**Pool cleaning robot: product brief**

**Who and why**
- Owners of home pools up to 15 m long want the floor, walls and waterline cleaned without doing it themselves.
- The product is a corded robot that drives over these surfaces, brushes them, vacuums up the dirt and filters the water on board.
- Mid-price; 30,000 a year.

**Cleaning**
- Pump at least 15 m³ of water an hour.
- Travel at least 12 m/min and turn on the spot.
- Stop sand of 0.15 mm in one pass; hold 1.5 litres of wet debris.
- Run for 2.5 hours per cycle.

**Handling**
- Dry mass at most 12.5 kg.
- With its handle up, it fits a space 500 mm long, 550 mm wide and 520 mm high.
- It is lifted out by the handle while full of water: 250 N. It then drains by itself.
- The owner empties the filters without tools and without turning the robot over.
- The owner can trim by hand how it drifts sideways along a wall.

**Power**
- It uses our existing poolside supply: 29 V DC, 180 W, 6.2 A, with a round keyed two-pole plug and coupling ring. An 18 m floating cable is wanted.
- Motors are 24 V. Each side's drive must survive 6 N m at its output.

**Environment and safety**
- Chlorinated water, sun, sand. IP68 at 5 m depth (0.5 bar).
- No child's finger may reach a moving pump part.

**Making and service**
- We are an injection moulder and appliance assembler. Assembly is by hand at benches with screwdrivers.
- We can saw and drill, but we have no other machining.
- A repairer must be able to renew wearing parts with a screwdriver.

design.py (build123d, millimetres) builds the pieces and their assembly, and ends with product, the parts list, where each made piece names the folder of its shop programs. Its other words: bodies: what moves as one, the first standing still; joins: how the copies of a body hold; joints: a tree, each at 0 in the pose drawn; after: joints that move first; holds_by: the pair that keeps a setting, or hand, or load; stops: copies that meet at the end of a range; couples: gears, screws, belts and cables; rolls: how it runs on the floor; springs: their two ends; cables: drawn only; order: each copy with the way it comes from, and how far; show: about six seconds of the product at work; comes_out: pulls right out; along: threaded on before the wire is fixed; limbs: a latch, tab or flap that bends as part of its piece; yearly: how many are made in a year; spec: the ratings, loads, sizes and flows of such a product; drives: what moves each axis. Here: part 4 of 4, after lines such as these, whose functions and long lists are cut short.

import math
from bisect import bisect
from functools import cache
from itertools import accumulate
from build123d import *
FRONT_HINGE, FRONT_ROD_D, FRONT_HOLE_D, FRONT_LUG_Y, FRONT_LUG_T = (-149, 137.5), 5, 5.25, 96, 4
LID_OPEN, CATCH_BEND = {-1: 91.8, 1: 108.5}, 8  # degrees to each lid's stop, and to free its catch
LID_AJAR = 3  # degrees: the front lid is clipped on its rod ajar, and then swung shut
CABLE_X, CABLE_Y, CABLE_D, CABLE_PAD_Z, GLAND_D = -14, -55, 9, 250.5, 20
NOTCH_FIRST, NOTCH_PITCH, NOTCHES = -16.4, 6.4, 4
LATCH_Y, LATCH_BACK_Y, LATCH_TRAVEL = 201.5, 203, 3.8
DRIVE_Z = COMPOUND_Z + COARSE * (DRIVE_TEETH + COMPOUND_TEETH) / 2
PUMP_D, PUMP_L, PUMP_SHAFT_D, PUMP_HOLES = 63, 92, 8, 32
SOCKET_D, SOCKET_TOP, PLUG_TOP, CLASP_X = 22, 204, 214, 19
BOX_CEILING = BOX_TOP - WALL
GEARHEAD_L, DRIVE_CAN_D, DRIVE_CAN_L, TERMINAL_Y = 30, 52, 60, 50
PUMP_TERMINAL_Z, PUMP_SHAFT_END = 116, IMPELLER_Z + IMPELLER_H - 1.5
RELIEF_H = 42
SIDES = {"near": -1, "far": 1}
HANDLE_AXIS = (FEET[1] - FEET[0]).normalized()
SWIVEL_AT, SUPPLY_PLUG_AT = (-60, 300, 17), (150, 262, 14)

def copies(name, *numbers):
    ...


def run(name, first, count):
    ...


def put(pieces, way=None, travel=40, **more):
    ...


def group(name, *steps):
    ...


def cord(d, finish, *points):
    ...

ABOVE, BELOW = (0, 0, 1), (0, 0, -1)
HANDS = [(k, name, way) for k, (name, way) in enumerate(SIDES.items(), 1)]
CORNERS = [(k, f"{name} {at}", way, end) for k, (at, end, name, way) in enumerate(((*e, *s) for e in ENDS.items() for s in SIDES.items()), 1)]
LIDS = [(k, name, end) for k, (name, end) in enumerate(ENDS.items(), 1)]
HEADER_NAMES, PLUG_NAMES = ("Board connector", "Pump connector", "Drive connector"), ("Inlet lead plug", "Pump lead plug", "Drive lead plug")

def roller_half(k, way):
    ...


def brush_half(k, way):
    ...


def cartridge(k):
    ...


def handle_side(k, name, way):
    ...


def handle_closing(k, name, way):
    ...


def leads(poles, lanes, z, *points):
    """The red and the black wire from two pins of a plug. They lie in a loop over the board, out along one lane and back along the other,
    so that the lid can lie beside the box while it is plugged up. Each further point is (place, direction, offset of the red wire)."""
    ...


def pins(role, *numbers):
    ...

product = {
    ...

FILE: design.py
    "drives": [
        *[{"joint": f"{name} drive", "by": [f"Gear motor-{k}", f"Gear motor shaft-{k}"], "rated": 3, "peak": 6, "speed": 330} for k, name, _ in HANDS],
        {"joint": "impeller", "by": ["Pump motor-1", "Pump rotor-1"], "rated": 0.3, "peak": 0.6, "speed": 16800},
    ],
    "rolls": {"along": [-1, 0, 0], "wheels": [[f"{name} roller", f"Climbing ring-{k}"] for k, name, _, _ in CORNERS], "driven_by": "near front roller"},
    # One rail from the poolside supply (29 V, 180 W, 6.2 A; it trips on a short), through plug, floating cable of 2 x 1.5 mm2, swivel, strain relief and socket to J1 and a fuse of 8 A.
    # Shunt R11 and amplifier U8 measure all that the robot takes, and comparator U9 chops the pump so that it never passes 6 A; the cable then leaves 26 V.
    # At work the pump takes up to 4.5 A and each track 0.6 A. The tracks come first: at their rated 1.3 A each the pump gets 3.4 A, at their limit of 2.7 A each 0.6 A.
    # The controller tells a stalled track from the total less the pump's share, and backs off.
    # Pump motor: switched by Q1, wires from J2; by shunt R1 and amplifier U10, U9 also cuts each pulse at 9 A, and the controller stops a jammed pump. R18 keeps Q1 off during a reset.
    # Far and near gear motor: H-bridges U4 and U5, wires from J3. Each motor has a thermal cut-out.
    # The controller, the gyroscope and both amplifiers take 3.3 V and the comparator 5 V, 25 mA in all, from two regulators on the board.
    # There is no brake, encoder or stop button: the supply's switch takes all power away.
    "cables": [
        cord(CABLE_D, "#1c5fc4 plastic", ((CABLE_X, CABLE_Y, PLUG_TOP), ABOVE), ((CABLE_X, CABLE_Y, CABLE_PAD_Z + RELIEF_H), ABOVE), ((CABLE_X - 2, 20, 358), (0, 1, 0)), ((CABLE_X - 4, 220, 300), (0, 1, -0.6)),
             ((-60, 310, 170), (-0.6, 0.1, -1)), ((-120, 305, 60), (0, 0, -1)), (SWIVEL_AT, (1, 0, 0))),
        cord(CABLE_D, "#1c5fc4 plastic", (Vector(SWIVEL_AT) + Vector(124, 0, 0), (1, 0, 0)), ((165, 335, 8), (1, 0, 0)), ((205, 298, 8), (0, -1, 0)), (SUPPLY_PLUG_AT, (-1, 0, 0))),  # 18 m long
        *leads(pins("supply", 1, 2), (-21, -34), 112, ((-32, CABLE_Y, DRIVE_Z), ABOVE, (0, 3, 0)), ((-27, CABLE_Y, 174), (1, 0, 1.2), (0, 3, 0)), ((CABLE_X, CABLE_Y, BOX_CEILING - 5), (1, 0, 0.5), (0, 3, 0))),
        *leads(pins("pump", 1, 3), (-8, 5), 112, ((0, -PUMP_D / 2 - 3, PUMP_TERMINAL_Z), (0, 1, 0), (-2, 0, 0))),
        *leads(pins("drive", 1, 2), (11, 25), 117, ((28, -38, 118), (0.3, 1, 0), (0, 0, 1.2)), ((34.6, 0, 118), (0, 1, 0), (0, 0, 1.2)), ((32, 35, 122), (0, 1, 0.5), (0, -1, 1.2)), ((29, TERMINAL_Y, DRIVE_Z - 5), ABOVE, (0, -2, 0))),
        *leads(pins("drive", 3, 4), (19, 33), 112, ((29, -TERMINAL_Y, DRIVE_Z - 5), ABOVE, (0, -2, 0))),
    ],
    "order": [  # the motor screws go in with thread locker
        group("box lid", put("Motor box lid-1"), put("Box gasket-1", ABOVE), put("Desiccant bag-1", ABOVE), put("Control board-1", ABOVE), put([f"{name}-1" for name in HEADER_NAMES], ABOVE),
              put(run("Board screw", 1, 4), ABOVE), put([f"{name}-1" for name in PLUG_NAMES], ABOVE)),  # the plugs go on last, with the lid beside the finished box
        group("socket", put("Cable socket-1"), put("Socket seal-1", BELOW, 15)),
        group("motor unit", put("Motor box-1"), put("Pump seal-1", ABOVE), put("Outer pump seal-1", ABOVE), put("@socket", ABOVE),
              *[step for k, _, way in HANDS for step in (*[put(f"{seal}-{k}", (0, way, 0)) for seal in ("Drive seal", "Outer drive seal")], put([f"Gear motor-{k}", f"Gear motor shaft-{k}"], path=[[0, -62 * way, 0], [0, 0, -110]]),
                                                         put(run("Sealing washer", 4 * k - 3, 4), (0, way, 0)), put(run("Motor screw", 4 * k - 3, 4), (0, way, 0)))],
              put(["Pump motor-1", "Pump rotor-1"], BELOW, 150), put(run("Sealing washer", 9, 4), ABOVE), put(run("Motor screw", 9, 4), ABOVE), put("@box lid", BELOW), put(run("Box screw", 1, 16), BELOW),
              *[put(f"Impeller{part}-1", ABOVE) for part in ("", " washer", " lock washer", " screw")]),
        *[roller_half(k, way) for k, _, way, _ in CORNERS],
        *[group(f"{name} rollers", put(f"Centre support-{k}"), put(f"@roller half {2 * k - 1}", (0, -1, 0)), put(f"@roller half {2 * k}", (0, 1, 0))) for k, name, _ in LIDS],
        *[brush_half(k, way) for k, _, way in HANDS],
        group("middle brush", put("Brush centre bearing-1"), *[put(f"@brush half {k}", (0, way, 0)) for k, _, way in HANDS]),
        group("bottom", put("Bottom panel-1"), put(run("Drain disc", 1, 2), BELOW)),
        group("cover", put("Top cover-1"), put("Outlet grille-1", ABOVE), put(run("Grille screw", 1, 2), BELOW, 120), put("Strain relief-1", ABOVE), put("Relief nut-1", BELOW, 120)),
        group("front", put("Front panel-1"), put("Front hinge rod-1", (0, -1, 0), 230)),
        *[group(f"{name} foot", put(f"{name.title()} slot surround-1"), put(f"Handle pin-{k}", -HANDLE_AXIS * way)) for k, name, way in HANDS],
        *cartridge(1), *cartridge(2),
        put("Frame-1"),
        put("@front", (-1, 0, 0)), put(run("Screw", 1, 2), (1, 0, 0)), put("Rear louvre-1", (1, 0, 0)), put(run("Screw", 3, 2), (-1, 0, 0)),
        put("@motor unit", ABOVE, 160), *[put(f"Drive bush-{k}", (0, way, 0), 50) for k, _, way in HANDS], put(run("Seat screw", 1, 4), ABOVE, 150),  # the bushes line the unit up before it is screwed down
        put(run("Body float", 1, 2), ABOVE, 140),
        put("@front rollers", BELOW, 90), put("@rear rollers", BELOW, 90),
        *[step for k, _, way in HANDS for step in (put(f"Compound gear-{k}", (0, way, 0), 60), put(f"Drive gear-{k}", (0, way, 0), 60), *[put(f"Gear {part}-{k}", (0, way, 0)) for part in ("washer", "lock washer", "screw")],
                                                   put(f"Track-{k}", in_place="wound"),  # an endless moulding, laid on slack and stretched as the tension rollers go in
                                                   put(copies("Tension roller", k, k + 2), (0, way, 0)))],
        put("@bottom", BELOW, 70), put(run("Screw", 5, 4), BELOW), put("@middle brush", BELOW, 70), put(run("Brush holder", 1, 2), BELOW), put(run("Screw", 9, 6), BELOW),
        *[step for k, name, way in HANDS for step in (put(f"@{name} foot", (0, way, 0)), put(run("Surround screw", 2 * k - 1, 2), (0, way, 0)),
                                                      put(f"{name.title()} side panel-1", (0, way, 0), 120), put(run("Side panel screw", 4 * k - 3, 2), (0, way, 0)), put(run("Side panel screw", 4 * k - 1, 2), BELOW))],
        put("Cable plug-1", ABOVE), put("Cable clasp-1", ABOVE), put(run("Clasp screw", 1, 2), ABOVE),  # the plug has first gone through the cover and the gland's nut
        put("@cover", ABOVE, 120), put(run("Screw", 15, 4), ABOVE), put("Rear hinge rod-1", (0, -1, 0), 200),
        put("@cartridge 1", ABOVE, 240), put("@cartridge 2", ABOVE, 240),
        put("Front lid-1", ABOVE, 130, turn={"at": [FRONT_HINGE[0], 0, FRONT_HINGE[1]], "axis": [0, -1, 0], "angle": LID_AJAR}), put("Rear lid-1", ABOVE, 60),
        *handle_side(*HANDS[0]), put("Grip tube-1", HANDLE_AXIS, 50), *handle_side(*HANDS[1]), *handle_closing(*HANDS[0]), *handle_closing(*HANDS[1]),
        put(["Swivel-1", "Supply plug-1"], ABOVE),
    ],
    "show": [
        {"move": {"near drive": -660, "far drive": -660, "impeller": 2880}, "seconds": 2, "steady": True},
        {"move": {"near drive": 0, "far drive": 0, "impeller": 5760}, "seconds": 2, "steady": True},
        {"move": {"front catch": CATCH_BEND, "rear catch": CATCH_BEND, "near latch": LATCH_TRAVEL, "far latch": LATCH_TRAVEL}, "seconds": 0.2},
        {"move": {"front lid": LID_OPEN[-1], "rear lid": LID_OPEN[1], "handle feet": NOTCH_PITCH, "handle": 20}, "seconds": 1},
        {"move": {"near latch": 0, "far latch": 0, "front cartridge": 200}, "seconds": 0.8},
    ],
    "spec": {"grams": 11000, "volts": 24, "watts": 180, "ip": 68, "loads": [
        {"on": "Grip tube-1", "newtons": 250, "way": ABOVE},  # lifted out full of water
        *[{"joint": f"{name} drive", "newton_metres": 6} for name in SIDES],
        {"in": "Motor box-1", "bar": 0.5},  # from outside, at a depth of 5 m
    ]},
}
